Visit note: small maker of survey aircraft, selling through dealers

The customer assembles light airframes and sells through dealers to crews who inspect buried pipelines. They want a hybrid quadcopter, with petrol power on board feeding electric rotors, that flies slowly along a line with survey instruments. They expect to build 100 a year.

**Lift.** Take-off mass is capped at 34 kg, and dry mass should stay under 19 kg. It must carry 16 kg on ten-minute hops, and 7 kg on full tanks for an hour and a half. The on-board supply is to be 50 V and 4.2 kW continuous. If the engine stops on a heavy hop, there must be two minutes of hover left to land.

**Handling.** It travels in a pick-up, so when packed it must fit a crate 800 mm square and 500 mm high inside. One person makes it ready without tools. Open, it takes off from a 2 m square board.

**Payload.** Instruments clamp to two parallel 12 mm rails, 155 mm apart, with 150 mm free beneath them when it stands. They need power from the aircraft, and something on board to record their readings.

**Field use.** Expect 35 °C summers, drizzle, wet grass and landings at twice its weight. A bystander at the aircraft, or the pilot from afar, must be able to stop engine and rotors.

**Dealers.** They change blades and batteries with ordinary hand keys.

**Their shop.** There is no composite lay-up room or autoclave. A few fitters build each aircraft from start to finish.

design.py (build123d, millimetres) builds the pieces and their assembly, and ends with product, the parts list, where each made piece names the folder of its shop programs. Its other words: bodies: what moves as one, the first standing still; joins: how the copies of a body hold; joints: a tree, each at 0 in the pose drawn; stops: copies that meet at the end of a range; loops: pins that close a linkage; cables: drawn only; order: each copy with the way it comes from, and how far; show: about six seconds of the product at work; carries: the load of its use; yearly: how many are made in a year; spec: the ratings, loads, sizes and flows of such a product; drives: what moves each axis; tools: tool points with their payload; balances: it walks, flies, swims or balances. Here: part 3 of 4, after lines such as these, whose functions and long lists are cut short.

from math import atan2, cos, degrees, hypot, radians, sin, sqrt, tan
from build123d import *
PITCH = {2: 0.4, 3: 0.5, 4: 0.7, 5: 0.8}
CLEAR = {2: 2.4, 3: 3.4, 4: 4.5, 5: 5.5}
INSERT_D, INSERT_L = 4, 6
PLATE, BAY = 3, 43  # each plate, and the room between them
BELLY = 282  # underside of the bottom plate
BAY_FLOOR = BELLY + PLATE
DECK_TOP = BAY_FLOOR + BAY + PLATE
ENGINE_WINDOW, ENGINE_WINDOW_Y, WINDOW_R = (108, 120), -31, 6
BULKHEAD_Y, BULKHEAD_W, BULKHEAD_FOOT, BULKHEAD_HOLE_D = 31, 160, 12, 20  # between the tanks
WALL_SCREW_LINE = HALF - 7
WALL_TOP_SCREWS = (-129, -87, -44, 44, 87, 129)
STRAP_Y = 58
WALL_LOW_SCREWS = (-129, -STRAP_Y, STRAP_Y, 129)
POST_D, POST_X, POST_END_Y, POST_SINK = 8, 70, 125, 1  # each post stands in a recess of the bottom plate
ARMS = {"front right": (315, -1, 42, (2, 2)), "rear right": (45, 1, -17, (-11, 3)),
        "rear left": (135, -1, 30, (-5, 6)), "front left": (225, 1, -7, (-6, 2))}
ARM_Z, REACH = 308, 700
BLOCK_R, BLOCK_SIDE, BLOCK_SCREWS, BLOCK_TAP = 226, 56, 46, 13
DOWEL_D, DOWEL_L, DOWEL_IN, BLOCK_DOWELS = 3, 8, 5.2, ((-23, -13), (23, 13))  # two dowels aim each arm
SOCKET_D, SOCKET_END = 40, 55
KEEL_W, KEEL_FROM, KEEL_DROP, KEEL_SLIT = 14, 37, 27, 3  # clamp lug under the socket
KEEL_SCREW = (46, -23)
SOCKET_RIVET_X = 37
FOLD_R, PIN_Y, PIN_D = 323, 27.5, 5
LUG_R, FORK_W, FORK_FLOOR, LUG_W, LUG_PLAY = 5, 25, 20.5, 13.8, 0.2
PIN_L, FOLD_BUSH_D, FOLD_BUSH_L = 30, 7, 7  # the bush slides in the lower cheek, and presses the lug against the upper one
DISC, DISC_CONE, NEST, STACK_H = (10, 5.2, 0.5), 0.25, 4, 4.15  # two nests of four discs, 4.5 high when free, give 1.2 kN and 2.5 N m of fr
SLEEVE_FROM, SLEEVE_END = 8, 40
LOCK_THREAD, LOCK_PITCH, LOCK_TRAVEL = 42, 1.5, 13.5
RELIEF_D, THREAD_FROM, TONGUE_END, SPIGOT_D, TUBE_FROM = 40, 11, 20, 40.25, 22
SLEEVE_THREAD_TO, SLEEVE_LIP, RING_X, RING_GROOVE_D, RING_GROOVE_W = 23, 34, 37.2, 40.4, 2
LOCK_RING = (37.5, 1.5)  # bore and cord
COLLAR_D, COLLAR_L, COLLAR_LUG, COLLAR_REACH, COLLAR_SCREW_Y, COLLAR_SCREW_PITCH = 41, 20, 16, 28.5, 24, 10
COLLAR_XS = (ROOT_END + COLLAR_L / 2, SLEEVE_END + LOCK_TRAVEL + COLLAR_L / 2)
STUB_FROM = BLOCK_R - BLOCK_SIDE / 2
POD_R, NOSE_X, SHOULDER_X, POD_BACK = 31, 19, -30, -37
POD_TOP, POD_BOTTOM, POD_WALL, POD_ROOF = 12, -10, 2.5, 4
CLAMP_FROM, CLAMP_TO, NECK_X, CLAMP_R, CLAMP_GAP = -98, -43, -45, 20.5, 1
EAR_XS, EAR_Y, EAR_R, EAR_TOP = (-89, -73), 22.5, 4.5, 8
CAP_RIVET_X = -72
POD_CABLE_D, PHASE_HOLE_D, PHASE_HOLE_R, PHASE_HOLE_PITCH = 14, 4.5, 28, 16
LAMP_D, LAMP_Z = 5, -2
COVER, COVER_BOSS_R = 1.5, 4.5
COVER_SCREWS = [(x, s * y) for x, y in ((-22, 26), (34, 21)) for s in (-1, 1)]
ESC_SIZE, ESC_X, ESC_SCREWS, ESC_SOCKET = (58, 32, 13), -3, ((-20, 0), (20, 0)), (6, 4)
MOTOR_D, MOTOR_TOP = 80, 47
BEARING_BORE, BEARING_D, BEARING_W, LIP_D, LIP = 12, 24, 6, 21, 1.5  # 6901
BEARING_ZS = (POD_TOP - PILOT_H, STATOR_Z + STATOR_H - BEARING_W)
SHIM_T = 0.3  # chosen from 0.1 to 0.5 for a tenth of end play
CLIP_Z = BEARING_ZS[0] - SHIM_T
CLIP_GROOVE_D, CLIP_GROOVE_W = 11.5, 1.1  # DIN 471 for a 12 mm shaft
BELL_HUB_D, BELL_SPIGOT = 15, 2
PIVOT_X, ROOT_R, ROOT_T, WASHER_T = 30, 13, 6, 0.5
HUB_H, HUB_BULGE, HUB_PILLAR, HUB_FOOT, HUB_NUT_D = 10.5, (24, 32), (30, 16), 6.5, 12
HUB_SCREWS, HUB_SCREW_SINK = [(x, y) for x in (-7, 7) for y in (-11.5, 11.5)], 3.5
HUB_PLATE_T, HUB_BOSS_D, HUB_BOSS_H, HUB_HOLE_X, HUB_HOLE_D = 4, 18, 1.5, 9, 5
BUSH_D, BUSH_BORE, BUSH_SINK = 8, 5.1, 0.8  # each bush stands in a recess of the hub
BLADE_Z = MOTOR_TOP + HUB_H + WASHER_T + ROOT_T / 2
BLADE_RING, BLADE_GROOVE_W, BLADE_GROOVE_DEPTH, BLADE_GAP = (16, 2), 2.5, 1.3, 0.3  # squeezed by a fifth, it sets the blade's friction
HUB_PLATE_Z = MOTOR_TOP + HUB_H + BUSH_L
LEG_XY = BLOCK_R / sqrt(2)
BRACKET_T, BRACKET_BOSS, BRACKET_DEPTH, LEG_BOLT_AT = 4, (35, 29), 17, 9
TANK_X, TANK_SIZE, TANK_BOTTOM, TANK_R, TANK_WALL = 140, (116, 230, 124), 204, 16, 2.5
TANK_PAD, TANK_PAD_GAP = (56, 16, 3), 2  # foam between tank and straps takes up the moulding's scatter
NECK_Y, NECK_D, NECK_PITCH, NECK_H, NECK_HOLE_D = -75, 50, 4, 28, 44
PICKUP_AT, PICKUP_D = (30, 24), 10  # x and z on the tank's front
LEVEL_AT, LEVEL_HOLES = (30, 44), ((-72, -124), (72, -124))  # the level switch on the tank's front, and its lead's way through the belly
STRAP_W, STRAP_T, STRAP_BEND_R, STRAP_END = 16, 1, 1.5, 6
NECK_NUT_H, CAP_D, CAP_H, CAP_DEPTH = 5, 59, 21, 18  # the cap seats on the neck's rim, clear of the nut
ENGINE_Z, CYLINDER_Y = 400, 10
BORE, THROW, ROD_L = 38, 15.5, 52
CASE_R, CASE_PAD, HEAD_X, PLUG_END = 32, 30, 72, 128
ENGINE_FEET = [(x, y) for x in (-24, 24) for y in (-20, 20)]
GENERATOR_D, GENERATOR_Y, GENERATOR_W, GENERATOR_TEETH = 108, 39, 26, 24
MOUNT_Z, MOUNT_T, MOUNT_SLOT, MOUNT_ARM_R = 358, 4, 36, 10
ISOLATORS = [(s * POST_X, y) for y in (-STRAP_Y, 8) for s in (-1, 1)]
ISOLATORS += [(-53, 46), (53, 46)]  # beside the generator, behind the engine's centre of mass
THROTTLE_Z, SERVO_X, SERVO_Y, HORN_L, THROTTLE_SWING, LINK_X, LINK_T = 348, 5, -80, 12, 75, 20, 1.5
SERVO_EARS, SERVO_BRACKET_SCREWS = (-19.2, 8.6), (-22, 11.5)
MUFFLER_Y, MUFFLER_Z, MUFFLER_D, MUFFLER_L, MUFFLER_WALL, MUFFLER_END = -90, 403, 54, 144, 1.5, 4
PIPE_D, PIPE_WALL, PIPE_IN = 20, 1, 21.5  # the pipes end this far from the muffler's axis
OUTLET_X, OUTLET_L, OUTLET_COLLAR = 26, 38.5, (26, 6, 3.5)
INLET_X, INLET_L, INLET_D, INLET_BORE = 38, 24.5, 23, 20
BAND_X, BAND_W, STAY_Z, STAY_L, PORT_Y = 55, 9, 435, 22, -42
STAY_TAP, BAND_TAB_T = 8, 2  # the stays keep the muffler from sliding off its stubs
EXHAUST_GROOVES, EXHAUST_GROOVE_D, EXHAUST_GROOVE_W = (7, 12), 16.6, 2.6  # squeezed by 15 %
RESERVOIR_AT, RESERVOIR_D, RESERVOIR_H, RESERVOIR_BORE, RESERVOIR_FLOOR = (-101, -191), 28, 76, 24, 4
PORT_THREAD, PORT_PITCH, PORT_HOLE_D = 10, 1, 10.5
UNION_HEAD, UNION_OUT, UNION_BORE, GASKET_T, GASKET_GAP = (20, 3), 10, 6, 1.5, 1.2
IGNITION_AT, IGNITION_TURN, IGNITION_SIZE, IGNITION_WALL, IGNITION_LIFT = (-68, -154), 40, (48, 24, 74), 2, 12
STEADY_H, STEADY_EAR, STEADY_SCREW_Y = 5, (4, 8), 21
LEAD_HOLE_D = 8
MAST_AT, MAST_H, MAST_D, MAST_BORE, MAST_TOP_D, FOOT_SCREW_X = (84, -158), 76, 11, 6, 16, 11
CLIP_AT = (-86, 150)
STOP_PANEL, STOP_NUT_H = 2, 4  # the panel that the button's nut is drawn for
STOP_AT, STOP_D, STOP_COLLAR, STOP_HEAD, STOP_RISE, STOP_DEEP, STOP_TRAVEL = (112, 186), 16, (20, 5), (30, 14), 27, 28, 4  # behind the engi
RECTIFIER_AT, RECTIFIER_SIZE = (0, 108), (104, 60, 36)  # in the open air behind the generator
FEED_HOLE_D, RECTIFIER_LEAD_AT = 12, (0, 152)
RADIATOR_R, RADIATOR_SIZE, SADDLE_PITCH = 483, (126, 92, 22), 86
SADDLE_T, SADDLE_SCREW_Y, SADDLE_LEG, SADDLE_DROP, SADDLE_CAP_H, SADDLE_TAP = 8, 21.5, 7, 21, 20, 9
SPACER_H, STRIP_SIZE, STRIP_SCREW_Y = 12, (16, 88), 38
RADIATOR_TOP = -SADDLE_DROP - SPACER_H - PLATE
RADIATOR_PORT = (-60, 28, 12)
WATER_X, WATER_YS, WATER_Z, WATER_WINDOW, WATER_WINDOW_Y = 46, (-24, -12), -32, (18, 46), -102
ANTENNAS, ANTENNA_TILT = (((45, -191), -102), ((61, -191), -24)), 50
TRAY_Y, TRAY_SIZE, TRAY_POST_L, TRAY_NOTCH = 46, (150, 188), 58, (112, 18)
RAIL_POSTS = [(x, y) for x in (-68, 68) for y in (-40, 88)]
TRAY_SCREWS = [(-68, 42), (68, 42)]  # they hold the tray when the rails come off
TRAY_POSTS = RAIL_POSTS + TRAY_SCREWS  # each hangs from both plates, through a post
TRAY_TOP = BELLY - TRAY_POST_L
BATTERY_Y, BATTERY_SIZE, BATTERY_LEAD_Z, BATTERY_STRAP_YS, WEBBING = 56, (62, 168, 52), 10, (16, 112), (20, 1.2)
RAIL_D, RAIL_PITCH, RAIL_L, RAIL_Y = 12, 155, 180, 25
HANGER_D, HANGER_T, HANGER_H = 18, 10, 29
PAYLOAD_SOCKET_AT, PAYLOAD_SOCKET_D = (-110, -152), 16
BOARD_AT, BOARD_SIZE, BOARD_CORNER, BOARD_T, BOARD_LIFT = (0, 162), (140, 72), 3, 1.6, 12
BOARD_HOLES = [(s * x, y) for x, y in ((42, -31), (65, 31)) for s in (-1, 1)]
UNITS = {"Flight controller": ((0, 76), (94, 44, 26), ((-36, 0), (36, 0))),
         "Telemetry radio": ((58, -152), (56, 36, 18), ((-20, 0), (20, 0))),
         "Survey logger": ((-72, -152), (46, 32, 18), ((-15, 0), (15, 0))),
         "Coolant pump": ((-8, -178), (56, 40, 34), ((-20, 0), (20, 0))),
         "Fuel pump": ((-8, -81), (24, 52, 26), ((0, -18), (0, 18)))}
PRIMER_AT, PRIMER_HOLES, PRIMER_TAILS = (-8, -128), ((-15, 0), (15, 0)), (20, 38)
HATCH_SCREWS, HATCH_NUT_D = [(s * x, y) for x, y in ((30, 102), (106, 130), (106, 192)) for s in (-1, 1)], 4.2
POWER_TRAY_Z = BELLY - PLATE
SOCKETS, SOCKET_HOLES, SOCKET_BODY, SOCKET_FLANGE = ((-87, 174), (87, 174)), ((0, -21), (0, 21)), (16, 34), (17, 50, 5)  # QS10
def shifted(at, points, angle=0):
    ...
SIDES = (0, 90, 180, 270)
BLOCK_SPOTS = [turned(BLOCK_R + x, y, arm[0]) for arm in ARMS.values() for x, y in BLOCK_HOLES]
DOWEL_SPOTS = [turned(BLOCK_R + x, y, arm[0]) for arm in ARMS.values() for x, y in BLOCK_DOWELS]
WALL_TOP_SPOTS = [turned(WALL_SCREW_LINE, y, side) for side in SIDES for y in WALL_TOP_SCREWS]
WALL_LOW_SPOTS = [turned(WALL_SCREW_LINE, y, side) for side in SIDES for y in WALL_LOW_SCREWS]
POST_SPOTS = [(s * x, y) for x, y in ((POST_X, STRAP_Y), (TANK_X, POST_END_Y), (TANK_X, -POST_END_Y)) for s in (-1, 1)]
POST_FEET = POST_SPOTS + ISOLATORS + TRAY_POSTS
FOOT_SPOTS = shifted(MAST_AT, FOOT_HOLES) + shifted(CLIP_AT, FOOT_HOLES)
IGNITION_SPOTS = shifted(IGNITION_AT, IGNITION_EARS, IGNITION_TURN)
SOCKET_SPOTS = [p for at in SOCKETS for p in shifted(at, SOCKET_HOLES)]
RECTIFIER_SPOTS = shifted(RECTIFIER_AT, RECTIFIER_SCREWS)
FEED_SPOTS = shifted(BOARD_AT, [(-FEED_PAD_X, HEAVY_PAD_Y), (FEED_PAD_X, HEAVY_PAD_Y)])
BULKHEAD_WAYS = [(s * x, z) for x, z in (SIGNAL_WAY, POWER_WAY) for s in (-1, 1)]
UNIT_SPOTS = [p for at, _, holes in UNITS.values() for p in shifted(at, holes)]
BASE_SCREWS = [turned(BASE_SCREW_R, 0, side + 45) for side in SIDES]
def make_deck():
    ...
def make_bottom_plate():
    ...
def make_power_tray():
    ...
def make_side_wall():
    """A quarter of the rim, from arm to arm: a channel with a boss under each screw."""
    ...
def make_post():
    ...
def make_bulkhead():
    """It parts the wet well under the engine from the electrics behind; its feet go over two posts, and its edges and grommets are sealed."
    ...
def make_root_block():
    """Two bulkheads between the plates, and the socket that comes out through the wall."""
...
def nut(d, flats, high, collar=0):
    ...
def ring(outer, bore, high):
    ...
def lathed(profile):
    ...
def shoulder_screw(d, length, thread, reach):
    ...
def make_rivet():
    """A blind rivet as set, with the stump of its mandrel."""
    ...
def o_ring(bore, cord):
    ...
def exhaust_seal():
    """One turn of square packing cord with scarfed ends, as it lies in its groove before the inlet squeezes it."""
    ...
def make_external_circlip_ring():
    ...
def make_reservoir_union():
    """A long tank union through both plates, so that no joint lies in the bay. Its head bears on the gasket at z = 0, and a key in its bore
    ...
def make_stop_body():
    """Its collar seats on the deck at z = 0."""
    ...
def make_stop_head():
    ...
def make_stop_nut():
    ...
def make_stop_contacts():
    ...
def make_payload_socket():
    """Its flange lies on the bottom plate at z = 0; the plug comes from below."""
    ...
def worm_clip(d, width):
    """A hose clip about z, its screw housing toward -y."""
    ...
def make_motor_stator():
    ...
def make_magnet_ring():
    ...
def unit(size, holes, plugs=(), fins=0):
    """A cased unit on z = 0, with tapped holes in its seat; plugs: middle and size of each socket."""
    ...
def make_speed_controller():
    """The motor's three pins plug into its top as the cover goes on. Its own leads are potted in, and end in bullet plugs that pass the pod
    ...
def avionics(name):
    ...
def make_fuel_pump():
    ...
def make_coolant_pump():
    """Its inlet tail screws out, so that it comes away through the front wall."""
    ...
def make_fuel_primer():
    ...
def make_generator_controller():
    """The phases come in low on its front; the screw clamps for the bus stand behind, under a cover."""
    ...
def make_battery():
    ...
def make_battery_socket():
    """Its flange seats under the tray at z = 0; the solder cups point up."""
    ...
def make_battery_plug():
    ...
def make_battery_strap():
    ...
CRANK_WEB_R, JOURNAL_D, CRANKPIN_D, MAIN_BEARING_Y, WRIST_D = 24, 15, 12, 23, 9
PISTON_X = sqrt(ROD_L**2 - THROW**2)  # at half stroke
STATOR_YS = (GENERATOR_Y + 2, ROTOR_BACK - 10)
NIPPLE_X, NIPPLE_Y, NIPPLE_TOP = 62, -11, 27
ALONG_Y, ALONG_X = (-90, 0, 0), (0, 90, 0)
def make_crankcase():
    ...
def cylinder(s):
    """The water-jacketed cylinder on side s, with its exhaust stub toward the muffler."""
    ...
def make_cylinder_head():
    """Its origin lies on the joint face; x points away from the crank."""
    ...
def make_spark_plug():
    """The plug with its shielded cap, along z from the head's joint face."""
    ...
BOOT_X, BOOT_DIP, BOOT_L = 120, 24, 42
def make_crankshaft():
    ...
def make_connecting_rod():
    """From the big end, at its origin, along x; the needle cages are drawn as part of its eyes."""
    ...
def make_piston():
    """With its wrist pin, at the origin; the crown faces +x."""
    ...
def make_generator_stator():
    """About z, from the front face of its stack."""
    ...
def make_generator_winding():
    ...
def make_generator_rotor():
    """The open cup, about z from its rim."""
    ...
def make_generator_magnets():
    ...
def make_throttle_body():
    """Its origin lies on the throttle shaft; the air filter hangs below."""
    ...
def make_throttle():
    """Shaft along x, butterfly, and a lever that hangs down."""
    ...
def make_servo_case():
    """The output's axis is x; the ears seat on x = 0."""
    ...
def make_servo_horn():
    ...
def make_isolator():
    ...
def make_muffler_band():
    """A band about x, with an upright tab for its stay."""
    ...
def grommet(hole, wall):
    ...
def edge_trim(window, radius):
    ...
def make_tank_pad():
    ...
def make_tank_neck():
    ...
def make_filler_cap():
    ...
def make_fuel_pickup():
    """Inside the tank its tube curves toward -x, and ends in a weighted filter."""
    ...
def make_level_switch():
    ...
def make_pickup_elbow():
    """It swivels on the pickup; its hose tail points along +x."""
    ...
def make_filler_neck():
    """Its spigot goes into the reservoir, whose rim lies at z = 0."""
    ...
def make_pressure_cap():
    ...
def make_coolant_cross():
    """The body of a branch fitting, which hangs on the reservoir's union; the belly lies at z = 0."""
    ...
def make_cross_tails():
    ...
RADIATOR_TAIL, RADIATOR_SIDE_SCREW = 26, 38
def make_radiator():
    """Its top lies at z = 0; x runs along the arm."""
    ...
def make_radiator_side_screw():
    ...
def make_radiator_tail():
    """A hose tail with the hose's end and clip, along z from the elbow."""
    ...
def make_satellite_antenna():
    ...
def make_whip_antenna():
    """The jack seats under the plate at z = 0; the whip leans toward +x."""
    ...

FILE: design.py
# ---------------------------------------------------------------- where the copies stand


def facing(at, way, across=None):
    """A place whose z points along `way`; for a screw, from its tip to its head."""
    return Location(Plane(at, across, way) if across else Plane(at, z_dir=way))


def above(spots, z):
    return [Pos(x, y, z) for x, y in spots]


def below(spots, z):
    return [Pos(x, y, z) * Rot(180, 0, 0) for x, y in spots]


def on(frames, *places):
    return [frame * place for frame in frames for place in places]


X, Y, Z = (1, 0, 0), (0, 1, 0), (0, 0, 1)
ARM_AT = [Pos(0, 0, ARM_Z) * Rot(0, 0, arm[0]) for arm in ARMS.values()]
BLOCK_AT, FOLD_AT, POD_AT = (on(ARM_AT, Pos(r, 0, 0)) for r in (BLOCK_R, FOLD_R, REACH))
PIN_AT = on(FOLD_AT, Pos(0, PIN_Y, 0))
BUSH_Z = -LUG_W / 2 - FOLD_BUSH_L
WASHER_H, MOTOR_WASHER_H = 0.8, 0.5  # ISO 7089 M4 and M3
COLLAR_AT = on(FOLD_AT, *[Pos(x, 0, 0) for x in COLLAR_XS])
RIVET_AT = on(ARM_AT, Pos(BLOCK_R + SOCKET_RIVET_X, 0, SOCKET_D / 2), *[Pos(FOLD_R + x, 0, COLLAR_D / 2) for x in COLLAR_XS], Pos(REACH + CAP_RIVET_X, 0, CLAMP_R))
ROTOR_AT = [at * Rot(0, 0, arm[2] - arm[0]) for at, arm in zip(POD_AT, ARMS.values())]
PIVOT_AT = on(ROTOR_AT, *[Rot(0, 0, turn) * Pos(PIVOT_X, 0, BLADE_Z) for turn in (0, 180)])
BLADE_AT = [at * Rot(0, 0, swing) for at, swing in zip(PIVOT_AT, [s for arm in ARMS.values() for s in arm[3]])]
BLADE_HANDS = [arm[1] for arm in ARMS.values() for _ in range(2)]
BRACKET_AT = [Pos(u * LEG_XY, v * LEG_XY, BELLY) * Rot(0, 0, 90 - 90 * u) for u in (-1, 1) for v in (-1, 1)]
LEG_AT = on(BRACKET_AT, Location(LEG_PLANE))
TANK_AT = above([(-TANK_X, 0), (TANK_X, 0)], TANK_BOTTOM)
PICKUP_SPOT = (PICKUP_AT[0], -TANK_SIZE[1] / 2, PICKUP_AT[1])
COOLER_AT = on([ARM_AT[0], ARM_AT[3]], Pos(RADIATOR_R, 0, 0))
SADDLE_AT = on(COOLER_AT, Pos(-SADDLE_PITCH / 2, 0, 0), Pos(SADDLE_PITCH / 2, 0, 0))
SADDLE_SPOTS = [(0, y) for y, _ in SADDLE_SCREWS]
TAIL_AT = on(COOLER_AT, *[facing((RADIATOR_PORT[0] - 4.5, s * RADIATOR_PORT[1], RADIATOR_TOP + RADIATOR_PORT[2]), (-1, 0, 0), (0, s, 0)) for s in (-1, 1)])
ENGINE_AT, MUFFLER_AT = Pos(0, 0, ENGINE_Z), Pos(0, MUFFLER_Y, MUFFLER_Z)
GENERATOR_AT = ENGINE_AT * Rot(*ALONG_Y)
HEAD_AT = [ENGINE_AT * Pos(s * HEAD_X, s * CYLINDER_Y, 0) * Rot(0, 0, 90 - 90 * s) for s in (-1, 1)]
ROD_LEAN = degrees(atan2(THROW, PISTON_X))
BOOT_WAY = Vector(0, -cos(radians(BOOT_DIP)), -sin(radians(BOOT_DIP)))
IDLE = Rot(-THROTTLE_SWING / 2, 0, 0)
LINK_ENDS = [(Pos(LINK_X, y, THROTTLE_Z) * IDLE * Pos(0, 0, -HORN_L)).position for y in (SERVO_Y, 0)]
SERVO_AT = Pos(SERVO_X, SERVO_Y, THROTTLE_Z)
RESERVOIR_TOP = Pos(*RESERVOIR_AT, DECK_TOP + RESERVOIR_H)
IGNITION = Pos(*IGNITION_AT, DECK_TOP + IGNITION_LIFT) * Rot(0, 0, IGNITION_TURN)
NECK_CLAMP_AT = IGNITION * Pos(*STEADY_AT, STEADY_Z)
RAIL_Z = TRAY_TOP - PLATE - HANGER_H
CROSS_STRAP_AT = [Pos(s * TANK_X, y, BELLY) * Rot(0, 0, 90 - 90 * s) for s in (-1, 1) for y in (-STRAP_Y, STRAP_Y)]
LONG_STRAP_AT = [Pos(s * TANK_X, 0, BELLY) * Rot(0, 0, 90) for s in (-1, 1)]
STOP = Pos(*STOP_AT, DECK_TOP)


def upright_pads(width, depth, *_):
    return [facing((s * width / 2, 0, TANK_R + 4 + TANK_PAD[0] / 2 - depth), (-s, 0, 0), Z) for s in (-1, 1)]


def under_straps(spots):
    """Places under the belly, lower by a strap's thickness where one of the tank straps lies between."""
    return [below([(x, y)], BELLY - STRAP_T * (round(abs(y)) in (STRAP_Y, POST_END_Y)))[0] for x, y in spots]


AT = {
    "Deck": [Pos(0, 0, DECK_TOP - PLATE)],
    "Bottom plate": [Pos(0, 0, BELLY)],
    "Side wall": [Pos(0, 0, BAY_FLOOR) * Rot(0, 0, side) for side in SIDES],
    "Wall insert": [place for side in SIDES for place in on([Rot(0, 0, side)], *above([(WALL_SCREW_LINE, y) for y in WALL_TOP_SCREWS], BAY_FLOOR + BAY),
                                                            *below([(WALL_SCREW_LINE, y) for y in WALL_LOW_SCREWS], BAY_FLOOR))],
    "Post": above(POST_FEET, BAY_FLOOR - POST_SINK),
    "Bulkhead": [Pos(0, 0, BAY_FLOOR)],
    "Bulkhead grommet": [facing((x, BULKHEAD_Y, z), Y) for x, z in BULKHEAD_WAYS],
    "Root block": BLOCK_AT,
    "Block dowel": above(DOWEL_SPOTS, BAY_FLOOR + DOWEL_IN - DOWEL_L),
    "Deck screw": above(BLOCK_SPOTS, DECK_TOP),
    "Bracket screw": below(BLOCK_SPOTS, BELLY - BRACKET_T),
    "Wall screw": above(WALL_TOP_SPOTS, DECK_TOP),
    "Floor screw": under_straps(WALL_LOW_SPOTS),
    "Post screw": above(POST_SPOTS + TRAY_POSTS, DECK_TOP),
    "Post nut": under_straps(POST_SPOTS),
    "Socket screw": on(BLOCK_AT, facing((KEEL_SCREW[0], -KEEL_W / 2, KEEL_SCREW[1]), (0, -1, 0))),
    "Stub tube": on(ARM_AT, Pos(STUB_FROM, 0, 0)),
    "Fold root": FOLD_AT,
    "Fold arm": FOLD_AT,
    "Fold pin": on(PIN_AT, Pos(0, 0, FORK_W / 2 - PIN_L)),
    "Fold bush": on(PIN_AT, Pos(0, 0, BUSH_Z)),

    "Fold disc": on(PIN_AT, *[Pos(0, 0, BUSH_Z - STACK_H / 2) * Rot(turn, 0, 0) * Pos(0, 0, i * DISC[2]) for turn, nest in ((0, range(NEST)[::-1]), (180, range(NEST))) for i in nest]),
    "Fold washer": on(PIN_AT, *below([(0, 0)], BUSH_Z - STACK_H)),
    "Fold nut": on(PIN_AT, *below([(0, 0)], BUSH_Z - STACK_H - WASHER_H)),
    "Boss screw": on(FOLD_AT, Pos(0, -PIN_Y, FORK_W / 2)),
    "Lock sleeve": FOLD_AT,
    "Lock O-ring": on(FOLD_AT, facing((RING_X, 0, 0), X)),
    "Tube collar": COLLAR_AT,
    "Collar screw": on(COLLAR_AT, *below([(s * COLLAR_SCREW_PITCH / 2, COLLAR_SCREW_Y) for s in (-1, 1)], -COLLAR_LUG / 2)),
    "Arm tube": on(FOLD_AT, Pos(TUBE_FROM, 0, 0)),
    "Pod housing": POD_AT,
    "Pod cap": POD_AT,
    "Pod screw": on(POD_AT, *above(EARS, EAR_TOP)),
    "Rivet": RIVET_AT,
    "Pod cover": on(POD_AT, Pos(0, 0, POD_BOTTOM - COVER)),
    "Cover screw": on(POD_AT, *below(COVER_SCREWS + shifted((ESC_X, 0), ESC_SCREWS), POD_BOTTOM - COVER)),
    "Speed controller": on(POD_AT, Pos(ESC_X, 0, POD_BOTTOM)),
    "Navigation lamp": on(POD_AT, facing((NOSE_X + POD_R, 0, LAMP_Z), X)),
    "Pod grommet": on(POD_AT, facing((CLAMP_TO, 0, 0), X)),
    "Motor base": POD_AT,
    "Motor washer": on(POD_AT, *below(BASE_SCREWS, POD_TOP - POD_ROOF)),
    "Motor screw": on(POD_AT, *below(BASE_SCREWS, POD_TOP - POD_ROOF - MOTOR_WASHER_H)),
    "Motor stator": POD_AT,
    "Bearing outer ring": on(POD_AT, *[Pos(0, 0, z) for z in BEARING_ZS]),
    "Bearing inner ring": on(POD_AT, *[Pos(0, 0, z) for z in BEARING_ZS]),
    "Bearing spacer": on(POD_AT, Pos(0, 0, BEARING_ZS[0] + BEARING_W)),
    "Inner spacer": on(POD_AT, Pos(0, 0, BEARING_ZS[0] + BEARING_W)),
    "Motor bell": ROTOR_AT,
    "Magnet ring": ROTOR_AT,
    "Motor shaft": ROTOR_AT,
    "Shaft shim": on(ROTOR_AT, Pos(0, 0, CLIP_Z)),
    "Shaft circlip": on(ROTOR_AT, Pos(0, 0, CLIP_Z - CLIP_GROOVE_W + 0.05)),
    "Hub": on(ROTOR_AT, Pos(0, 0, MOTOR_TOP)),
    "Hub screw": on(ROTOR_AT, *above(HUB_SCREWS, MOTOR_TOP + HUB_H - HUB_SCREW_SINK)),
    "Hub plate": on(ROTOR_AT, Pos(0, 0, HUB_PLATE_Z)),
    "Blade bush": on(PIVOT_AT, Pos(0, 0, -ROOT_T / 2 - WASHER_T - BUSH_SINK)),
    "Blade washer": on(PIVOT_AT, Pos(0, 0, -ROOT_T / 2 - WASHER_T), Pos(0, 0, ROOT_T / 2)),
    "Blade O-ring": on(ROTOR_AT, *above(PIVOTS, HUB_PLATE_Z + (BLADE_GROOVE_DEPTH - BLADE_GAP) / 2)),
    "Blade bolt": on(ROTOR_AT, *above(PIVOTS, HUB_PLATE_Z + HUB_PLATE_T + HUB_BOSS_H)),
    "Anticlockwise blade": [at for at, hand in zip(BLADE_AT, BLADE_HANDS) if hand > 0],
    "Clockwise blade": [at for at, hand in zip(BLADE_AT, BLADE_HANDS) if hand < 0],
    "Leg bracket": BRACKET_AT,
    "Leg sleeve": LEG_AT,
    "Leg bolt": on(LEG_AT, facing((BRACKET_BOSS[1] / 2, 0, LEG_BOLT_AT), X)),
    "Leg nut": on(LEG_AT, facing((-BRACKET_BOSS[1] / 2, 0, LEG_BOLT_AT), (-1, 0, 0), Y)),
    "Skid": [Rot(0, 0, turn) * Pos(LEG_XY, 0, BELLY) * Location(LEG_PLANE) * Rot(90, 0, 0) for turn in (180, 0)],
    "Fuel tank": TANK_AT,
    "Tank pad": on(CROSS_STRAP_AT, Pos(0, 0, -STRAP_DEPTH), *upright_pads(*CROSS_STRAP)) + on(LONG_STRAP_AT, *upright_pads(*LONG_STRAP)),
    "Fuel pickup": on(TANK_AT, facing(PICKUP_SPOT, (0, -1, 0), Z)),
    "Pickup elbow": [at * facing(PICKUP_SPOT, (0, -1, 0), (s, 0, 0)) for at, s in zip(TANK_AT, (1, -1))],
    "Level switch": on(TANK_AT, facing((LEVEL_AT[0], -TANK_SIZE[1] / 2, LEVEL_AT[1]), (0, -1, 0))),
    "Tank neck": on(TANK_AT, Pos(0, NECK_Y, TANK_SIZE[2])),
    "Neck nut": above([(-TANK_X, NECK_Y), (TANK_X, NECK_Y)], DECK_TOP),
    "Filler cap": on(TANK_AT, Pos(0, NECK_Y, TANK_SIZE[2] + NECK_H - CAP_DEPTH)),
    "Cross strap": CROSS_STRAP_AT,
    "Long strap": LONG_STRAP_AT,
    "Tray post": above(TRAY_POSTS, TRAY_TOP),
    "Battery tray": [Pos(0, TRAY_Y, TRAY_TOP - PLATE)],
    "Tray screw": below(TRAY_SCREWS, TRAY_TOP - PLATE),
    "Battery": above([(s * BATTERY_SIZE[0] / 2, BATTERY_Y) for s in (-1, 1)], TRAY_TOP),
    "Battery strap": above([(0, y) for y in BATTERY_STRAP_YS], TRAY_TOP),
    "Rail hanger": [facing((s * RAIL_PITCH / 2, y, RAIL_Z), (0, s, 0), (-s, 0, 0)) for s in (-1, 1) for _, y in TRAY_POSTS[:2]],
    "Hanger screw": below(RAIL_POSTS, RAIL_Z - HANGER_D / 2),
    "Payload rail": [facing((s * RAIL_PITCH / 2, RAIL_Y, RAIL_Z), Y) for s in (-1, 1)],
    "Payload socket": [Pos(*PAYLOAD_SOCKET_AT, BAY_FLOOR)],
    "Payload socket nut": below([PAYLOAD_SOCKET_AT], BELLY),
    "Power tray": [Pos(0, 0, POWER_TRAY_Z)],
    "Hatch nut": above(HATCH_SCREWS, BAY_FLOOR),
    "Hatch screw": below(HATCH_SCREWS, POWER_TRAY_Z),
    "Power board": [Pos(*BOARD_AT, BELLY + BOARD_LIFT)],
    "Standoff": above(shifted(BOARD_AT, BOARD_HOLES), BELLY) + above(IGNITION_SPOTS, DECK_TOP),
    "Standoff screw": below(shifted(BOARD_AT, BOARD_HOLES), POWER_TRAY_Z),
    "Board screw": above(shifted(BOARD_AT, BOARD_HOLES), BELLY + BOARD_LIFT + BOARD_T),
    "Battery socket": above(SOCKETS, POWER_TRAY_Z),
    "Battery plug": above(SOCKETS, POWER_TRAY_Z - SOCKET_FLANGE[2]),
    "Power screw": above(SOCKET_SPOTS, BELLY),
    **{name: [Pos(*at, BAY_FLOOR)] for name, (at, _, _) in UNITS.items()},
    "Feed grommet": above(FEED_SPOTS, DECK_TOP - PLATE),
    "Lead grommet": above([RECTIFIER_LEAD_AT], DECK_TOP - PLATE) + above(LEVEL_HOLES, BELLY),
    "Window trim": above([(-WATER_X, WATER_WINDOW_Y), (WATER_X, WATER_WINDOW_Y)], BELLY),
    "Deck trim": [Pos(0, ENGINE_WINDOW_Y, DECK_TOP - PLATE)],
    "Ignition grommet": [Pos(*IGNITION_AT, DECK_TOP - PLATE)],
    "Generator controller": [Pos(*RECTIFIER_AT, DECK_TOP)],
    "Controller screw": below(RECTIFIER_SPOTS, DECK_TOP - PLATE),
    "Stop button": [STOP],
    "Stop head": [STOP],
    "Stop contacts": [STOP],
    "Stop nut": [STOP * Pos(0, 0, STOP_PANEL - PLATE)],
    "Fuel primer": below([PRIMER_AT], BELLY),
    "Unit screw": below(UNIT_SPOTS, BELLY) + above(shifted(PRIMER_AT, PRIMER_HOLES), BAY_FLOOR),
    "Crankcase": [ENGINE_AT],
    "Left cylinder": [ENGINE_AT],
    "Right cylinder": [ENGINE_AT],
    "Cylinder head": HEAD_AT,
    "Spark plug": on(HEAD_AT, Rot(*ALONG_X)),
    "Plug boot": [facing(Vector(s * BOOT_X, s * CYLINDER_Y, ENGINE_Z) + 7.2 * BOOT_WAY, BOOT_WAY) for s in (-1, 1)],
    "Bleed cap": above([(s * NIPPLE_X, s * CYLINDER_Y + NIPPLE_Y) for s in (-1, 1)], ENGINE_Z + NIPPLE_TOP),
    "Main bearing": [ENGINE_AT * facing((0, s * MAIN_BEARING_Y, 0), (0, s, 0)) for s in (-1, 1)],
    "Crank seal": [ENGINE_AT * facing((0, s * (MAIN_BEARING_Y + 10), 0), (0, s, 0)) for s in (-1, 1)],
    "Crankshaft": [ENGINE_AT],
    "Connecting rod": [ENGINE_AT * Pos(0, s * CYLINDER_Y, s * THROW) * Rot(0, ROD_LEAN + 90 - 90 * s, 0) for s in (-1, 1)],
    "Piston": [ENGINE_AT * Pos(s * PISTON_X, s * CYLINDER_Y, 0) * Rot(0, 0, 90 - 90 * s) for s in (-1, 1)],
    "Generator stator": [GENERATOR_AT * Pos(0, 0, STATOR_YS[0])],
    "Generator winding": [GENERATOR_AT * Pos(0, 0, STATOR_YS[0])],
    "Generator rotor": [GENERATOR_AT * Pos(0, 0, GENERATOR_Y)],
    "Generator magnets": [GENERATOR_AT * Pos(0, 0, GENERATOR_Y + 0.5)],
    "Throttle body": [Pos(0, 0, THROTTLE_Z)],
    "Throttle": [Pos(0, 0, THROTTLE_Z) * IDLE],
    "Engine mount": [Pos(0, 0, MOUNT_Z)],
    "Engine screw": below(ENGINE_FEET, MOUNT_Z),
    "Engine isolator": above(ISOLATORS, DECK_TOP),
    "Isolator screw": above(ISOLATORS, MOUNT_Z + MOUNT_T),
    "Isolator bolt": under_straps(ISOLATORS),
    "Servo bracket": [Pos(0, SERVO_Y, THROTTLE_Z)],
    "Servo insert": above(SERVO_BRACKET_SPOTS, MOUNT_Z),
    "Servo bracket screw": above(SERVO_BRACKET_SPOTS, MOUNT_Z + MOUNT_T),
    "Throttle servo": [SERVO_AT],
    "Servo horn": [SERVO_AT * IDLE],
    "Servo screw": [SERVO_AT * facing((2.5, y, 0), X) for y in SERVO_EARS],
    "Throttle link": [facing((LINK_ENDS[0] + LINK_ENDS[1]) / 2 + Vector(0.15, 0, 0), X, Y)],
    "Link pin": [facing(end, X) for end in LINK_ENDS],
    "Muffler shell": [MUFFLER_AT],
    "Muffler baffle": [MUFFLER_AT * facing((0, -MUFFLER_WALL / 2, 0), Y, X)],
    "Muffler end": [MUFFLER_AT * facing((s * MUFFLER_L / 2, 0, 0), (s, 0, 0)) for s in (-1, 1)],
    "Muffler outlet": [MUFFLER_AT * facing((s * OUTLET_X, -PIPE_IN, 0), (0, -1, 0)) for s in (-1, 1)],
    "Muffler inlet": [MUFFLER_AT * facing((s * INLET_X, PIPE_IN, 0), Y) for s in (-1, 1)],
    "Exhaust seal": [facing((s * INLET_X, PORT_Y - y, MUFFLER_Z), (0, -1, 0)) for s in (-1, 1) for y in EXHAUST_GROOVES],
    "Muffler band": [MUFFLER_AT * Pos(s * BAND_X, 0, 0) for s in (-1, 1)],
    "Muffler stay": [facing((s * BAND_X, PORT_Y, STAY_Z), (0, -1, 0)) for s in (-1, 1)],
    "Stay screw": [facing((s * BAND_X, PORT_Y - STAY_L - BAND_TAB_T, STAY_Z), (0, -1, 0)) for s in (-1, 1)],
    "Reservoir": [Pos(*RESERVOIR_AT, DECK_TOP)],
    "Reservoir gasket": [Pos(*RESERVOIR_AT, DECK_TOP + RESERVOIR_FLOOR)],
    "Reservoir union": [Pos(*RESERVOIR_AT, DECK_TOP + RESERVOIR_FLOOR + GASKET_GAP)],
    "Reservoir nut": below([RESERVOIR_AT], DECK_TOP - PLATE),
    "Coolant": [Pos(*RESERVOIR_AT, DECK_TOP + RESERVOIR_FLOOR)],
    "Filler neck": [RESERVOIR_TOP],
    "Pressure cap": [RESERVOIR_TOP * Rot(0, 0, 30)],
    "Reservoir clip": [RESERVOIR_TOP * Pos(0, 0, -6) * Rot(0, 0, -15)],
    "Coolant cross": [Pos(*RESERVOIR_AT, BELLY)],
    "Cross tails": [Pos(*RESERVOIR_AT, BELLY)],
    "Ignition housing": [IGNITION],
    "Neck clamp": [NECK_CLAMP_AT],
    "Neck clamp screw": [NECK_CLAMP_AT * facing((-STEADY_EAR[0], s * STEADY_SCREW_Y, 0), (-1, 0, 0)) for s in (-1, 1)],
    "Neck clamp nut": [NECK_CLAMP_AT * facing((STEADY_EAR[0], s * STEADY_SCREW_Y, 0), X, Z) for s in (-1, 1)],
    "Ignition unit": [IGNITION * Pos(0, 0, IGNITION_SIZE[2] - IGNITION_WALL) * Rot(180, 0, 0)],
    "Ignition screw": below(IGNITION_SPOTS, DECK_TOP - PLATE) + above(IGNITION_SPOTS, DECK_TOP + IGNITION_LIFT + PLATE),
    "Antenna mast": [Pos(*MAST_AT, DECK_TOP)],
    "Satellite antenna": [Pos(*MAST_AT, DECK_TOP + MAST_H)],
    "Mast clip": [Pos(*CLIP_AT, DECK_TOP)],
    "Foot screw": above(FOOT_SPOTS, DECK_TOP + PLATE + 1),
    "Foot nut": below(FOOT_SPOTS, DECK_TOP - PLATE),
    "Whip antenna": [Pos(*at, BELLY) * Rot(0, 0, turn) for at, turn in ANTENNAS],
    "Antenna nut": above([at for at, _ in ANTENNAS], BAY_FLOOR),
    "Radiator": on(COOLER_AT, Pos(0, 0, RADIATOR_TOP)),
    "Radiator tail": TAIL_AT,
    "Radiator side screw": on(COOLER_AT, *[facing((u * RADIATOR_SIDE_SCREW, s * (RADIATOR_SIZE[1] / 2 - 3), RADIATOR_TOP - RADIATOR_SIZE[2] / 2 - 1), (0, s, 0))
                                           for u in (-1, 1) for s in (-1, 1)]),
    "Radiator strip": on(SADDLE_AT, Pos(0, 0, RADIATOR_TOP + PLATE) * Rot(180, 0, 0)),
    "Radiator spacer": on(SADDLE_AT, *above(SADDLE_SPOTS, RADIATOR_TOP + PLATE)),
    "Radiator saddle": on(SADDLE_AT, facing((0, 0, 0), (-1, 0, 0), Y)),
    "Saddle cap": on(SADDLE_AT, facing((0, 0, 0), X, Y)),
    "Saddle screw": on(SADDLE_AT, *above(SADDLE_SPOTS, SADDLE_CAP_H)),
    "Strip screw": on(SADDLE_AT, *below(SADDLE_SPOTS, RADIATOR_TOP)),
    "Radiator screw": on(SADDLE_AT, *above(STRIP_HOLES, RADIATOR_TOP + PLATE)),
}

SCREWS = {
    "Deck screw": "ISO10642 M4x12", "Post screw": "ISO10642 M4x60", "Wall screw": "ISO10642 M3x10", "Strip screw": "ISO10642 M3x20", "Standoff screw": "ISO10642 M3x8",
    "Hatch screw": "ISO10642 M3x8",
    "Floor screw": "ISO7380 M3x10", "Cover screw": "ISO7380 M3x8", "Board screw": "ISO7380 M3x6", "Boss screw": "ISO7380 M3x6", "Unit screw": "ISO7380 M3x8",
    "Ignition screw": "ISO7380 M3x8", "Radiator screw": "ISO7380 M3x8", "Power screw": "ISO7380 M3x8", "Controller screw": "ISO7380 M3x8",
    "Motor screw": "ISO4762 M3x10", "Servo bracket screw": "ISO4762 M3x10", "Socket screw": "ISO4762 M3x14", "Collar screw": "ISO4762 M3x16",
    "Pod screw": "ISO4762 M3x16", "Foot screw": "ISO4762 M3x12", "Saddle screw": "ISO4762 M3x25", "Neck clamp screw": "ISO4762 M3x14",
    "Isolator screw": "ISO4762 M4x10", "Tray screw": "ISO4762 M4x12", "Bracket screw": "ISO4762 M4x16", "Hub screw": "ISO4762 M3x12",
    "Hanger screw": "ISO4762 M4x50", "Stay screw": "ISO4762 M4x30", "Leg bolt": "ISO4762 M4x35", "Isolator bolt": "ISO4762 M4x55",
    "Engine screw": "ISO4762 M5x12", "Blade bolt": "ISO4762 M5x20",
}


def make_m3_lock_nut():
    return nut(3, 5.5, 2.4, 1.6)


def make_m4_lock_nut():
    return nut(4, 7, 3.2, 1.8)


def make_insert():
    return lathed([(3 / 2, 0), (INSERT_D / 2, 0), (INSERT_D / 2, -INSERT_L), (3 / 2, -INSERT_L)])


def make_hatch_nut():
    return lathed([(3 / 2, 1.5), (2.8, 1.5), (2.8, 0), (HATCH_NUT_D / 2 + 0.02, 0), (HATCH_NUT_D / 2 + 0.02, -1.5), (3 / 2, -1.5)])


def make_servo_screw():
    return lathed([(0, -9.5), (0.2, -9.5), (1.1, -7.74), (1.1, 0), (2.1, 0), (2.1, 1.06), (1.4, 1.83), (0, 1.83)])


def make_fold_pin():
    return shoulder_screw(PIN_D - 0.03, PIN_L, 4, 8)


def make_fold_disc():
    """Drawn unloaded."""
    outer, bore, thick = DISC
    return lathed([(outer / 2, 0), (outer / 2, thick), (bore / 2, thick + DISC_CONE), (bore / 2, DISC_CONE)])


def make_block_dowel():
    r = DOWEL_D / 2
    return lathed([(0, 0), (r - 0.3, 0), (r, 0.3), (r, DOWEL_L - 0.3), (r - 0.3, DOWEL_L), (0, DOWEL_L)])


def make_link_pin():
    return shoulder_screw(3, LINK_T + 0.3, 2, 3.5)


def make_bearing_outer_ring():
    return ring(BEARING_D, 15.9, BEARING_W)


def make_bearing_inner_ring():
    return ring(15.8, BEARING_BORE, BEARING_W)


def make_blade_washer():
    return ring(2 * ROOT_R - 2, BUSH_D + 0.2, WASHER_T)


def make_navigation_lamp():
    return lathed([(0, -8), (LAMP_D / 2 - 0.025, -8), (LAMP_D / 2 - 0.025, 0), (1.7, 0.8), (0, 1.2)])


def make_standoff():
    return nut(3, 5.5, BOARD_LIFT)


def make_plug_boot():
    return lathed([(0, 0), (6.5, 0), (6.5, 18), (5, 21), (4.5, BOOT_L - 12), (3.2, BOOT_L - 10), (0, BOOT_L - 10)])


def make_bleed_cap():
    return lathed([(0, 0), (5.2, 0), (5.2, 5), (4, 6.5), (0, 6.5)])


def make_muffler_stay():
    return lathed([(2.2, 0), (4, 0), (5, 3), (5, STAY_L - 3), (4, STAY_L), (2.2, STAY_L)])


def make_coolant():
    head, over = UNION_HEAD[0] / 2 + 0.1, GASKET_GAP + UNION_HEAD[1] + 0.1
    return lathed([(0, over), (head, over), (head, 0), (RESERVOIR_BORE / 2, 0), (RESERVOIR_BORE / 2, 35), (0, 35)])


def make_ignition_unit():
    length, width, high = (size - 2 * IGNITION_WALL - 0.6 for size in IGNITION_SIZE)
    return unit((length, width, high - 12), ())


def copies(name, piece):
    return [place * piece for place in AT[name]]


if __name__ == "__main__":
    assembly = Compound(children=[
        *copies("Deck", make_deck()),  # Deck
        *copies("Bottom plate", make_bottom_plate()),  # Bottom plate
        *copies("Side wall", make_side_wall()),  # Side wall
        *copies("Wall insert", make_insert()),  # Wall insert
        *copies("Post", make_post()),  # Post
        *copies("Bulkhead", make_bulkhead()),  # Bulkhead
        *copies("Bulkhead grommet", grommet(BULKHEAD_HOLE_D, PLATE)),  # Bulkhead grommet
        *copies("Root block", make_root_block()),  # Root block
        *copies("Block dowel", make_block_dowel()),  # Block dowel
        *copies("Deck screw", screw(SCREWS["Deck screw"])),  # Deck screw
        *copies("Bracket screw", screw(SCREWS["Bracket screw"])),  # Bracket screw
        *copies("Wall screw", screw(SCREWS["Wall screw"])),  # Wall screw
        *copies("Floor screw", screw(SCREWS["Floor screw"])),  # Floor screw
        *copies("Post screw", screw(SCREWS["Post screw"])),  # Post screw
        *copies("Post nut", make_m4_lock_nut()),  # Post nut
        *copies("Socket screw", screw(SCREWS["Socket screw"])),  # Socket screw
        *copies("Stub tube", make_stub_tube()),  # Stub tube
        *copies("Fold root", make_fold_root()),  # Fold root
        *copies("Fold arm", make_fold_arm()),  # Fold arm
        *copies("Fold pin", make_fold_pin()),  # Fold pin
        *copies("Fold bush", ring(FOLD_BUSH_D, PIN_D + 0.02, FOLD_BUSH_L)),  # Fold bush
        *copies("Fold disc", make_fold_disc()),  # Fold disc
        *copies("Fold washer", ring(9, 4.3, WASHER_H)),  # Fold washer
        *copies("Fold nut", make_m4_lock_nut()),  # Fold nut
        *copies("Boss screw", screw(SCREWS["Boss screw"])),  # Boss screw
        *copies("Lock sleeve", make_lock_sleeve()),  # Lock sleeve
        *copies("Lock O-ring", o_ring(*LOCK_RING)),  # Lock O-ring
        *copies("Tube collar", make_tube_collar()),  # Tube collar
        *copies("Collar screw", screw(SCREWS["Collar screw"])),  # Collar screw
        *copies("Arm tube", make_arm_tube()),  # Arm tube
        *copies("Pod housing", make_pod_housing()),  # Pod housing
        *copies("Pod cap", make_pod_cap()),  # Pod cap
        *copies("Pod screw", screw(SCREWS["Pod screw"])),  # Pod screw
        *copies("Rivet", make_rivet()),  # Rivet
        *copies("Pod cover", make_pod_cover()),  # Pod cover
        *copies("Cover screw", screw(SCREWS["Cover screw"])),  # Cover screw
        *copies("Speed controller", make_speed_controller()),  # Speed controller
        *copies("Navigation lamp", make_navigation_lamp()),  # Navigation lamp
        *copies("Pod grommet", grommet(POD_CABLE_D, POD_BACK - CLAMP_TO)),  # Pod grommet
        *copies("Motor base", make_motor_base()),  # Motor base
        *copies("Motor washer", ring(7, 3.2, MOTOR_WASHER_H)),  # Motor washer
        *copies("Motor screw", screw(SCREWS["Motor screw"])),  # Motor screw
        *copies("Motor stator", make_motor_stator()),  # Motor stator
        *copies("Bearing outer ring", make_bearing_outer_ring()),  # Bearing outer ring
        *copies("Bearing inner ring", make_bearing_inner_ring()),  # Bearing inner ring
        *copies("Bearing spacer", make_bearing_spacer()),  # Bearing spacer
        *copies("Inner spacer", make_inner_spacer()),  # Inner spacer
        *copies("Motor bell", make_motor_bell()),  # Motor bell
        *copies("Magnet ring", make_magnet_ring()),  # Magnet ring
        *copies("Motor shaft", make_motor_shaft()),  # Motor shaft
        *copies("Shaft shim", ring(BELL_HUB_D, BEARING_BORE + 0.1, SHIM_T)),  # Shaft shim
        *copies("Shaft circlip", make_external_circlip_ring()),  # Shaft circlip
        *copies("Hub", make_hub()),  # Hub
        *copies("Hub screw", screw(SCREWS["Hub screw"])),  # Hub screw
        *copies("Hub plate", make_hub_plate()),  # Hub plate
        *copies("Blade bush", make_blade_bush()),  # Blade bush
        *copies("Blade washer", make_blade_washer()),  # Blade washer
        *copies("Blade O-ring", o_ring(*BLADE_RING)),  # Blade O-ring
        *copies("Blade bolt", screw(SCREWS["Blade bolt"])),  # Blade bolt
        *copies("Anticlockwise blade", make_anticlockwise_blade()),  # Anticlockwise blade
        *copies("Clockwise blade", make_clockwise_blade()),  # Clockwise blade
        *copies("Leg bracket", make_leg_bracket()),  # Leg bracket
        *copies("Leg sleeve", make_leg_sleeve()),  # Leg sleeve
        *copies("Leg bolt", screw(SCREWS["Leg bolt"])),  # Leg bolt
        *copies("Leg nut", make_m4_lock_nut()),  # Leg nut
        *copies("Skid", make_skid()),  # Skid
        *copies("Fuel tank", make_fuel_tank()),  # Fuel tank
        *copies("Tank pad", make_tank_pad()),  # Tank pad
        *copies("Fuel pickup", make_fuel_pickup()),  # Fuel pickup
        *copies("Pickup elbow", make_pickup_elbow()),  # Pickup elbow
        *copies("Level switch", make_level_switch()),  # Level switch
        *copies("Tank neck", make_tank_neck()),  # Tank neck
        *copies("Neck nut", ring(CAP_D - 1, NECK_D, NECK_NUT_H)),  # Neck nut
        *copies("Filler cap", make_filler_cap()),  # Filler cap
        *copies("Cross strap", make_cross_strap()),  # Cross strap
        *copies("Long strap", make_long_strap()),  # Long strap
        *copies("Tray post", make_tray_post()),  # Tray post
        *copies("Battery tray", make_battery_tray()),  # Battery tray
        *copies("Tray screw", screw(SCREWS["Tray screw"])),  # Tray screw
        *copies("Battery", make_battery()),  # Battery
        *copies("Battery strap", make_battery_strap()),  # Battery strap
        *copies("Rail hanger", make_rail_hanger()),  # Rail hanger
        *copies("Hanger screw", screw(SCREWS["Hanger screw"])),  # Hanger screw
        *copies("Payload rail", make_payload_rail()),  # Payload rail
        *copies("Payload socket", make_payload_socket()),  # Payload socket
        *copies("Payload socket nut", nut(PAYLOAD_SOCKET_D, 18, 2)),  # Payload socket nut
        *copies("Power tray", make_power_tray()),  # Power tray
        *copies("Hatch nut", make_hatch_nut()),  # Hatch nut
        *copies("Hatch screw", screw(SCREWS["Hatch screw"])),  # Hatch screw
        *copies("Power board", make_power_board()),  # Power board
        *copies("Standoff", make_standoff()),  # Standoff
        *copies("Standoff screw", screw(SCREWS["Standoff screw"])),  # Standoff screw
        *copies("Board screw", screw(SCREWS["Board screw"])),  # Board screw
        *copies("Battery socket", make_battery_socket()),  # Battery socket
        *copies("Battery plug", make_battery_plug()),  # Battery plug
        *copies("Power screw", screw(SCREWS["Power screw"])),  # Power screw
        *copies("Flight controller", avionics("Flight controller")),  # Flight controller
        *copies("Telemetry radio", avionics("Telemetry radio")),  # Telemetry radio
        *copies("Survey logger", avionics("Survey logger")),  # Survey logger
        *copies("Coolant pump", make_coolant_pump()),  # Coolant pump
        *copies("Fuel pump", make_fuel_pump()),  # Fuel pump
        *copies("Feed grommet", grommet(FEED_HOLE_D, PLATE)),  # Feed grommet
        *copies("Lead grommet", grommet(LEAD_HOLE_D, PLATE)),  # Lead grommet
        *copies("Window trim", edge_trim(WATER_WINDOW, WINDOW_R)),  # Window trim
        *copies("Deck trim", edge_trim(ENGINE_WINDOW, WINDOW_R)),  # Deck trim
        *copies("Ignition grommet", grommet(LEAD_HOLE_D, PLATE)),  # Ignition grommet
        *copies("Generator controller", make_generator_controller()),  # Generator controller
        *copies("Controller screw", screw(SCREWS["Controller screw"])),  # Controller screw
        *copies("Stop button", make_stop_body()),  # Stop button

        *copies("Stop head", make_stop_head()),  # Stop head
        *copies("Stop contacts", make_stop_contacts()),  # Stop contacts
        *copies("Stop nut", make_stop_nut()),  # Stop nut
        *copies("Fuel primer", make_fuel_primer()),  # Fuel primer
        *copies("Unit screw", screw(SCREWS["Unit screw"])),  # Unit screw
        *copies("Crankcase", make_crankcase()),  # Crankcase
        *copies("Left cylinder", cylinder(-1)),  # Left cylinder
        *copies("Right cylinder", cylinder(1)),  # Right cylinder
        *copies("Cylinder head", make_cylinder_head()),  # Cylinder head
        *copies("Spark plug", make_spark_plug()),  # Spark plug
        *copies("Plug boot", make_plug_boot()),  # Plug boot
        *copies("Bleed cap", make_bleed_cap()),  # Bleed cap
        *copies("Main bearing", ring(32, JOURNAL_D + 0.05, 9)),  # Main bearing
        *copies("Crank seal", ring(24.4, JOURNAL_D - 0.8, 6)),  # Crank seal
        *copies("Crankshaft", make_crankshaft()),  # Crankshaft
        *copies("Connecting rod", make_connecting_rod()),  # Connecting rod
        *copies("Piston", make_piston()),  # Piston
        *copies("Generator stator", make_generator_stator()),  # Generator stator
        *copies("Generator winding", make_generator_winding()),  # Generator winding
        *copies("Generator rotor", make_generator_rotor()),  # Generator rotor
        *copies("Generator magnets", make_generator_magnets()),  # Generator magnets
        *copies("Throttle body", make_throttle_body()),  # Throttle body
        *copies("Throttle", make_throttle()),  # Throttle
        *copies("Engine mount", make_engine_mount()),  # Engine mount
        *copies("Engine screw", screw(SCREWS["Engine screw"])),  # Engine screw
        *copies("Engine isolator", make_isolator()),  # Engine isolator
        *copies("Isolator screw", screw(SCREWS["Isolator screw"])),  # Isolator screw
        *copies("Isolator bolt", screw(SCREWS["Isolator bolt"])),  # Isolator bolt
        *copies("Servo bracket", make_servo_bracket()),  # Servo bracket
        *copies("Servo insert", make_insert()),  # Servo insert
        *copies("Servo bracket screw", screw(SCREWS["Servo bracket screw"])),  # Servo bracket screw
        *copies("Throttle servo", make_servo_case()),  # Throttle servo
        *copies("Servo horn", make_servo_horn()),  # Servo horn
        *copies("Servo screw", make_servo_screw()),  # Servo screw
        *copies("Throttle link", make_throttle_link()),  # Throttle link
        *copies("Link pin", make_link_pin()),  # Link pin
        *copies("Muffler shell", make_muffler_shell()),  # Muffler shell
        *copies("Muffler baffle", make_muffler_baffle()),  # Muffler baffle
        *copies("Muffler end", make_muffler_end()),  # Muffler end
        *copies("Muffler outlet", make_muffler_outlet()),  # Muffler outlet
        *copies("Muffler inlet", make_muffler_inlet()),  # Muffler inlet
        *copies("Exhaust seal", exhaust_seal()),  # Exhaust seal
        *copies("Muffler band", make_muffler_band()),  # Muffler band
        *copies("Muffler stay", make_muffler_stay()),  # Muffler stay
        *copies("Stay screw", screw(SCREWS["Stay screw"])),  # Stay screw
        *copies("Reservoir", make_reservoir()),  # Reservoir
        *copies("Reservoir gasket", ring(UNION_HEAD[0], PORT_THREAD, GASKET_T)),  # Reservoir gasket
        *copies("Reservoir union", make_reservoir_union()),  # Reservoir union
        *copies("Reservoir nut", nut(PORT_THREAD, 14, 4)),  # Reservoir nut
        *copies("Coolant", make_coolant()),  # Coolant
        *copies("Filler neck", make_filler_neck()),  # Filler neck
        *copies("Pressure cap", make_pressure_cap()),  # Pressure cap
        *copies("Reservoir clip", worm_clip(RESERVOIR_D, 9)),  # Reservoir clip
        *copies("Coolant cross", make_coolant_cross()),  # Coolant cross
        *copies("Cross tails", make_cross_tails()),  # Cross tails
        *copies("Ignition housing", make_ignition_housing()),  # Ignition housing
        *copies("Neck clamp", make_neck_clamp()),  # Neck clamp
        *copies("Neck clamp screw", screw(SCREWS["Neck clamp screw"])),  # Neck clamp screw
        *copies("Neck clamp nut", make_m3_lock_nut()),  # Neck clamp nut
        *copies("Ignition unit", make_ignition_unit()),  # Ignition unit
        *copies("Ignition screw", screw(SCREWS["Ignition screw"])),  # Ignition screw
        *copies("Antenna mast", make_antenna_mast()),  # Antenna mast
        *copies("Satellite antenna", make_satellite_antenna()),  # Satellite antenna
        *copies("Mast clip", make_mast_clip()),  # Mast clip
        *copies("Foot screw", screw(SCREWS["Foot screw"])),  # Foot screw
        *copies("Foot nut", make_m3_lock_nut()),  # Foot nut
        *copies("Whip antenna", make_whip_antenna()),  # Whip antenna
        *copies("Antenna nut", nut(6.35, 8, 2)),  # Antenna nut
        *copies("Radiator", make_radiator()),  # Radiator
        *copies("Radiator tail", make_radiator_tail()),  # Radiator tail
        *copies("Radiator side screw", make_radiator_side_screw()),  # Radiator side screw
        *copies("Radiator strip", make_radiator_strip()),  # Radiator strip
        *copies("Radiator spacer", ring(12, CLEAR[3], SPACER_H)),  # Radiator spacer
        *copies("Radiator saddle", make_radiator_saddle()),  # Radiator saddle
        *copies("Saddle cap", make_saddle_cap()),  # Saddle cap
        *copies("Saddle screw", screw(SCREWS["Saddle screw"])),  # Saddle screw
        *copies("Strip screw", screw(SCREWS["Strip screw"])),  # Strip screw
        *copies("Radiator screw", screw(SCREWS["Radiator screw"])),  # Radiator screw
    ])


# ---------------------------------------------------------------- the product


def of(name, k=None, parts=4):
    """The names of all copies of a piece, or of the k-th of `parts` equal shares of them."""
    names = [f"{name}-{i + 1}" for i in range(len(AT[name]))]
    return names if k is None else names[k * len(names) // parts:(k + 1) * len(names) // parts]


def every(*names, k=None, parts=4):
    return [copy for name in names for copy in of(name, k, parts)]


def place_of(copy):
    name, _, number = copy.rpartition("-")
    return AT[name][int(number) - 1]


def point(frame, at=(0, 0, 0)):
    return [round(v, 3) for v in (frame * Pos(*at)).position]


def way(frame, along=Z):
    return [round(v, 5) + 0 for v in (frame * Pos(*along)).position - frame.position]


def made(name, material, finish, **more):
    return {name: {"folder": name.lower().replace(" ", "_"), "material": material, "finish": finish, **more}}


def bought(name, sold_as, material, finish, grams, **more):
    return {name: {"bought": sold_as, "material": material, "finish": finish, "grams": grams, **more}}


def thread(d, pitch, start, end, male=False):
    return {"male": male, "d": d, "pitch": pitch, "from": list(start), "to": list(end)}


def tapped(spots, d=3, z=0, depth=7):
    return [thread(d, PITCH[d], (x, y, z), (x, y, z + depth)) for x, y in spots]


CARBON = "phenolic laminate"
BLADE_PLASTIC = "PA6-GF30"
ALUMINIUM, HARD_ALUMINIUM = "aluminium 6061-T6", "aluminium 7075-T6"
BLACK, WEAVE, NYLON = "black anodised", "#35363a plastic", "#1c1c1c plastic"
ENGINE = "flat-twin two-stroke petrol engine 70 cc, liquid-cooled, with starter-generator 50 V 4.2 kW, Hall sensors and head thermistor"
MOTOR = "frameless brushless outrunner motor 7220, 125 KV, 50 V, 3.5 N m, sensorless"
SERVO = "throttle servo 5 V 3 W, metal gears, 0.18 N m, with aluminium horn"
RADIATOR = "aluminium radiator 92 mm with two hose elbows"
BATTERY_PLUG = "QS10 anti-spark connector pair 200 A, with panel flange"
STOP_BUTTON = "emergency stop button 16 mm, 30 mm head, twist release, 2 NC"
PAYLOAD_SOCKET = "circular panel socket 16 mm, 6 female contacts, 125 V, 5 A"
CROSS = "cross fitting for 8 mm hose, with sealing swivel nut M10x1, two straight tails and an adjustable 45 degree tail"
PICKUP = "fuel pickup tube with grommet, weighted filter and swivel elbow"
TRIM = "rubber edge grommet strip for a panel of 3"
RIVET = "black anodised blind rivet 3.2 x 10, dome head"
SOLD_AS = {"Flight controller": ("flight controller 5 V 2.5 W, with damped inertial sensors and barometer", 90),
           "Telemetry radio": ("telemetry and control radio 5 V 5 W, two antenna ports", 70),
           "Survey logger": ("24-bit magnetometer data logger 5 V 1 W", 50),
           "Coolant pump": ("brushless coolant pump 12 V 10 W, two outlets", 150),
           "Fuel pump": ("electric petrol pump 12 V 4 W, with relief and anti-siphon valves", 70)}

PIECES = {
    **made("Deck", CARBON, WEAVE), **made("Bottom plate", CARBON, WEAVE), **made("Battery tray", CARBON, WEAVE), **made("Power tray", CARBON, WEAVE),
    **made("Stub tube", CARBON, WEAVE), **made("Arm tube", CARBON, WEAVE), **made("Payload rail", CARBON, WEAVE),
    **made("Radiator strip", CARBON, WEAVE),
    **{name: piece for part in ("Post", "Root block", "Tube collar", "Pod housing", "Pod cap", "Motor base", "Motor bell", "Hub", "Hub plate",
                                "Leg bracket", "Leg sleeve", "Tray post", "Rail hanger", "Radiator saddle", "Saddle cap")
       for name, piece in made(part, ALUMINIUM, BLACK).items()},
    **made("Fold root", HARD_ALUMINIUM, BLACK, threads=[thread(LOCK_THREAD, LOCK_PITCH, (THREAD_FROM, 0, 0), (TONGUE_END, 0, 0), male=True)]),
    **made("Fold arm", HARD_ALUMINIUM, BLACK),
    **made("Lock sleeve", ALUMINIUM, BLACK, threads=[thread(LOCK_THREAD, LOCK_PITCH, (SLEEVE_FROM, 0, 0), (SLEEVE_THREAD_TO, 0, 0))]),
    **made("Pod cover", "aluminium 5052-H32", BLACK), **made("Cross strap", "aluminium 5052-H32", BLACK), **made("Long strap", "aluminium 5052-H32", BLACK),
    **made("Skid", ALUMINIUM, "black paint"), **made("Engine mount", ALUMINIUM, "red anodised"),
    **made("Bearing spacer", ALUMINIUM, "aluminium"), **made("Inner spacer", ALUMINIUM, "aluminium"), **made("Throttle link", "stainless steel 304", "stainless steel"),
    **made("Motor shaft", "stainless steel 303", "stainless steel"), **made("Blade bush", "stainless steel 303", "stainless steel"),
    **made("Anticlockwise blade", BLADE_PLASTIC, "#555b68 plastic"), **made("Clockwise blade", BLADE_PLASTIC, "#555b68 plastic"),
    **{name: piece for part in ("Side wall", "Bulkhead", "Servo bracket", "Ignition housing", "Neck clamp", "Antenna mast", "Mast clip") for name, piece in made(part, "PA12", NYLON).items()},
    **{name: piece for part in ("Muffler shell", "Muffler end", "Muffler outlet", "Muffler inlet") for name, piece in made(part, ALUMINIUM, "aluminium").items()},
    **made("Muffler baffle", "aluminium 5052-H32", "aluminium"),
    **made("Fuel tank", "HDPE", "white plastic"),
    **made("Reservoir", "PC", "clear"), **made("Power board", "FR4", "green plastic"),

    **{name: {"bought": size, "finish": "stainless steel" if name in ("Blade bolt", "Boss screw", "Pod screw", "Radiator screw", "Ignition screw", "Stay screw", "Neck clamp screw") else "blackened steel"}
       for name, size in SCREWS.items()},
    "Post nut": {"bought": "ISO10511 M4"}, "Leg nut": {"bought": "ISO10511 M4"}, "Fold nut": {"bought": "ISO10511 M4"}, "Foot nut": {"bought": "ISO10511 M3"},
    "Neck clamp nut": {"bought": "ISO10511 M3"}, "Fold washer": {"bought": "ISO7089 M4"}, "Motor washer": {"bought": "ISO7089 M3"},
    "Block dowel": {"bought": f"ISO2338 {DOWEL_D}x{DOWEL_L}"},
    "Wall insert": {"bought": "INSERT M3x6"}, "Servo insert": {"bought": "INSERT M3x6"}, "Servo screw": {"bought": "TAPPING 2.2x9.5"},
    "Bearing outer ring": {"bought": "BEARING 6901"}, "Bearing inner ring": {"bought": "BEARING 6901"},
    "Lock O-ring": {"bought": "ORING %gx%g" % LOCK_RING}, "Blade O-ring": {"bought": "ORING %gx%g" % BLADE_RING},
    **bought("Rivet", RIVET, "aluminium AlMg3.5", BLACK, 0.3, set=True),
    **bought("Fold pin", "shoulder screw 5 x 30, M4, 12.9", "alloy steel 12.9", "zinc steel", 7, threads=[thread(4, 0.7, (0, 0, 0), (0, 0, -8), male=True)]),
    **bought("Fold bush", "plain bush 5 x 7 x 7, bronze", "bronze CuSn8", "bronze", 1.1),
    **bought("Fold disc", "disc spring DIN 2093 A, 10 x 5.2 x 0.5, 325 N", "spring steel 51CrV4", "blackened spring steel", 0.22, flexible=True),
    **bought("Link pin", "shoulder screw 3 x 1.8, M2, brass", "brass", "brass", 0.5, threads=[thread(2, 0.4, (0, 0, 0), (0, 0, -3.5), male=True)]),
    **bought("Shaft circlip", "shaft circlip DIN 471 12 x 1, groove 11.5 x 1.1", "spring steel", "blackened spring steel", 0.5, flexible=True),
    **bought("Shaft shim", "shim washer 12 x 15 x 0.3", "stainless steel", "stainless steel", 0.15),
    **bought("Blade washer", "PTFE friction washer 8.2 x 24 x 0.5", "PTFE", "black plastic", 0.4),
    **bought("Standoff", "hexagon standoff M3 x 12, female-female, 5.5 across flats, aluminium", "aluminium", "aluminium", 0.7, threads=tapped([(0, 0)], depth=BOARD_LIFT)),
    **bought("Radiator spacer", "spacer sleeve 12 x 3.4 x 12, nylon", "PA6", "black plastic", 1.4),
    **bought("Motor stator", MOTOR, "copper on silicon steel", "copper", 400), **bought("Magnet ring", MOTOR, "steel with neodymium magnets", "black paint", 130),
    **bought("Speed controller", "brushless speed controller 14S 60 V 100 A, potted, with opto input, lamp output and flying leads", "aluminium", BLACK, 85, threads=tapped(ESC_SCREWS)),
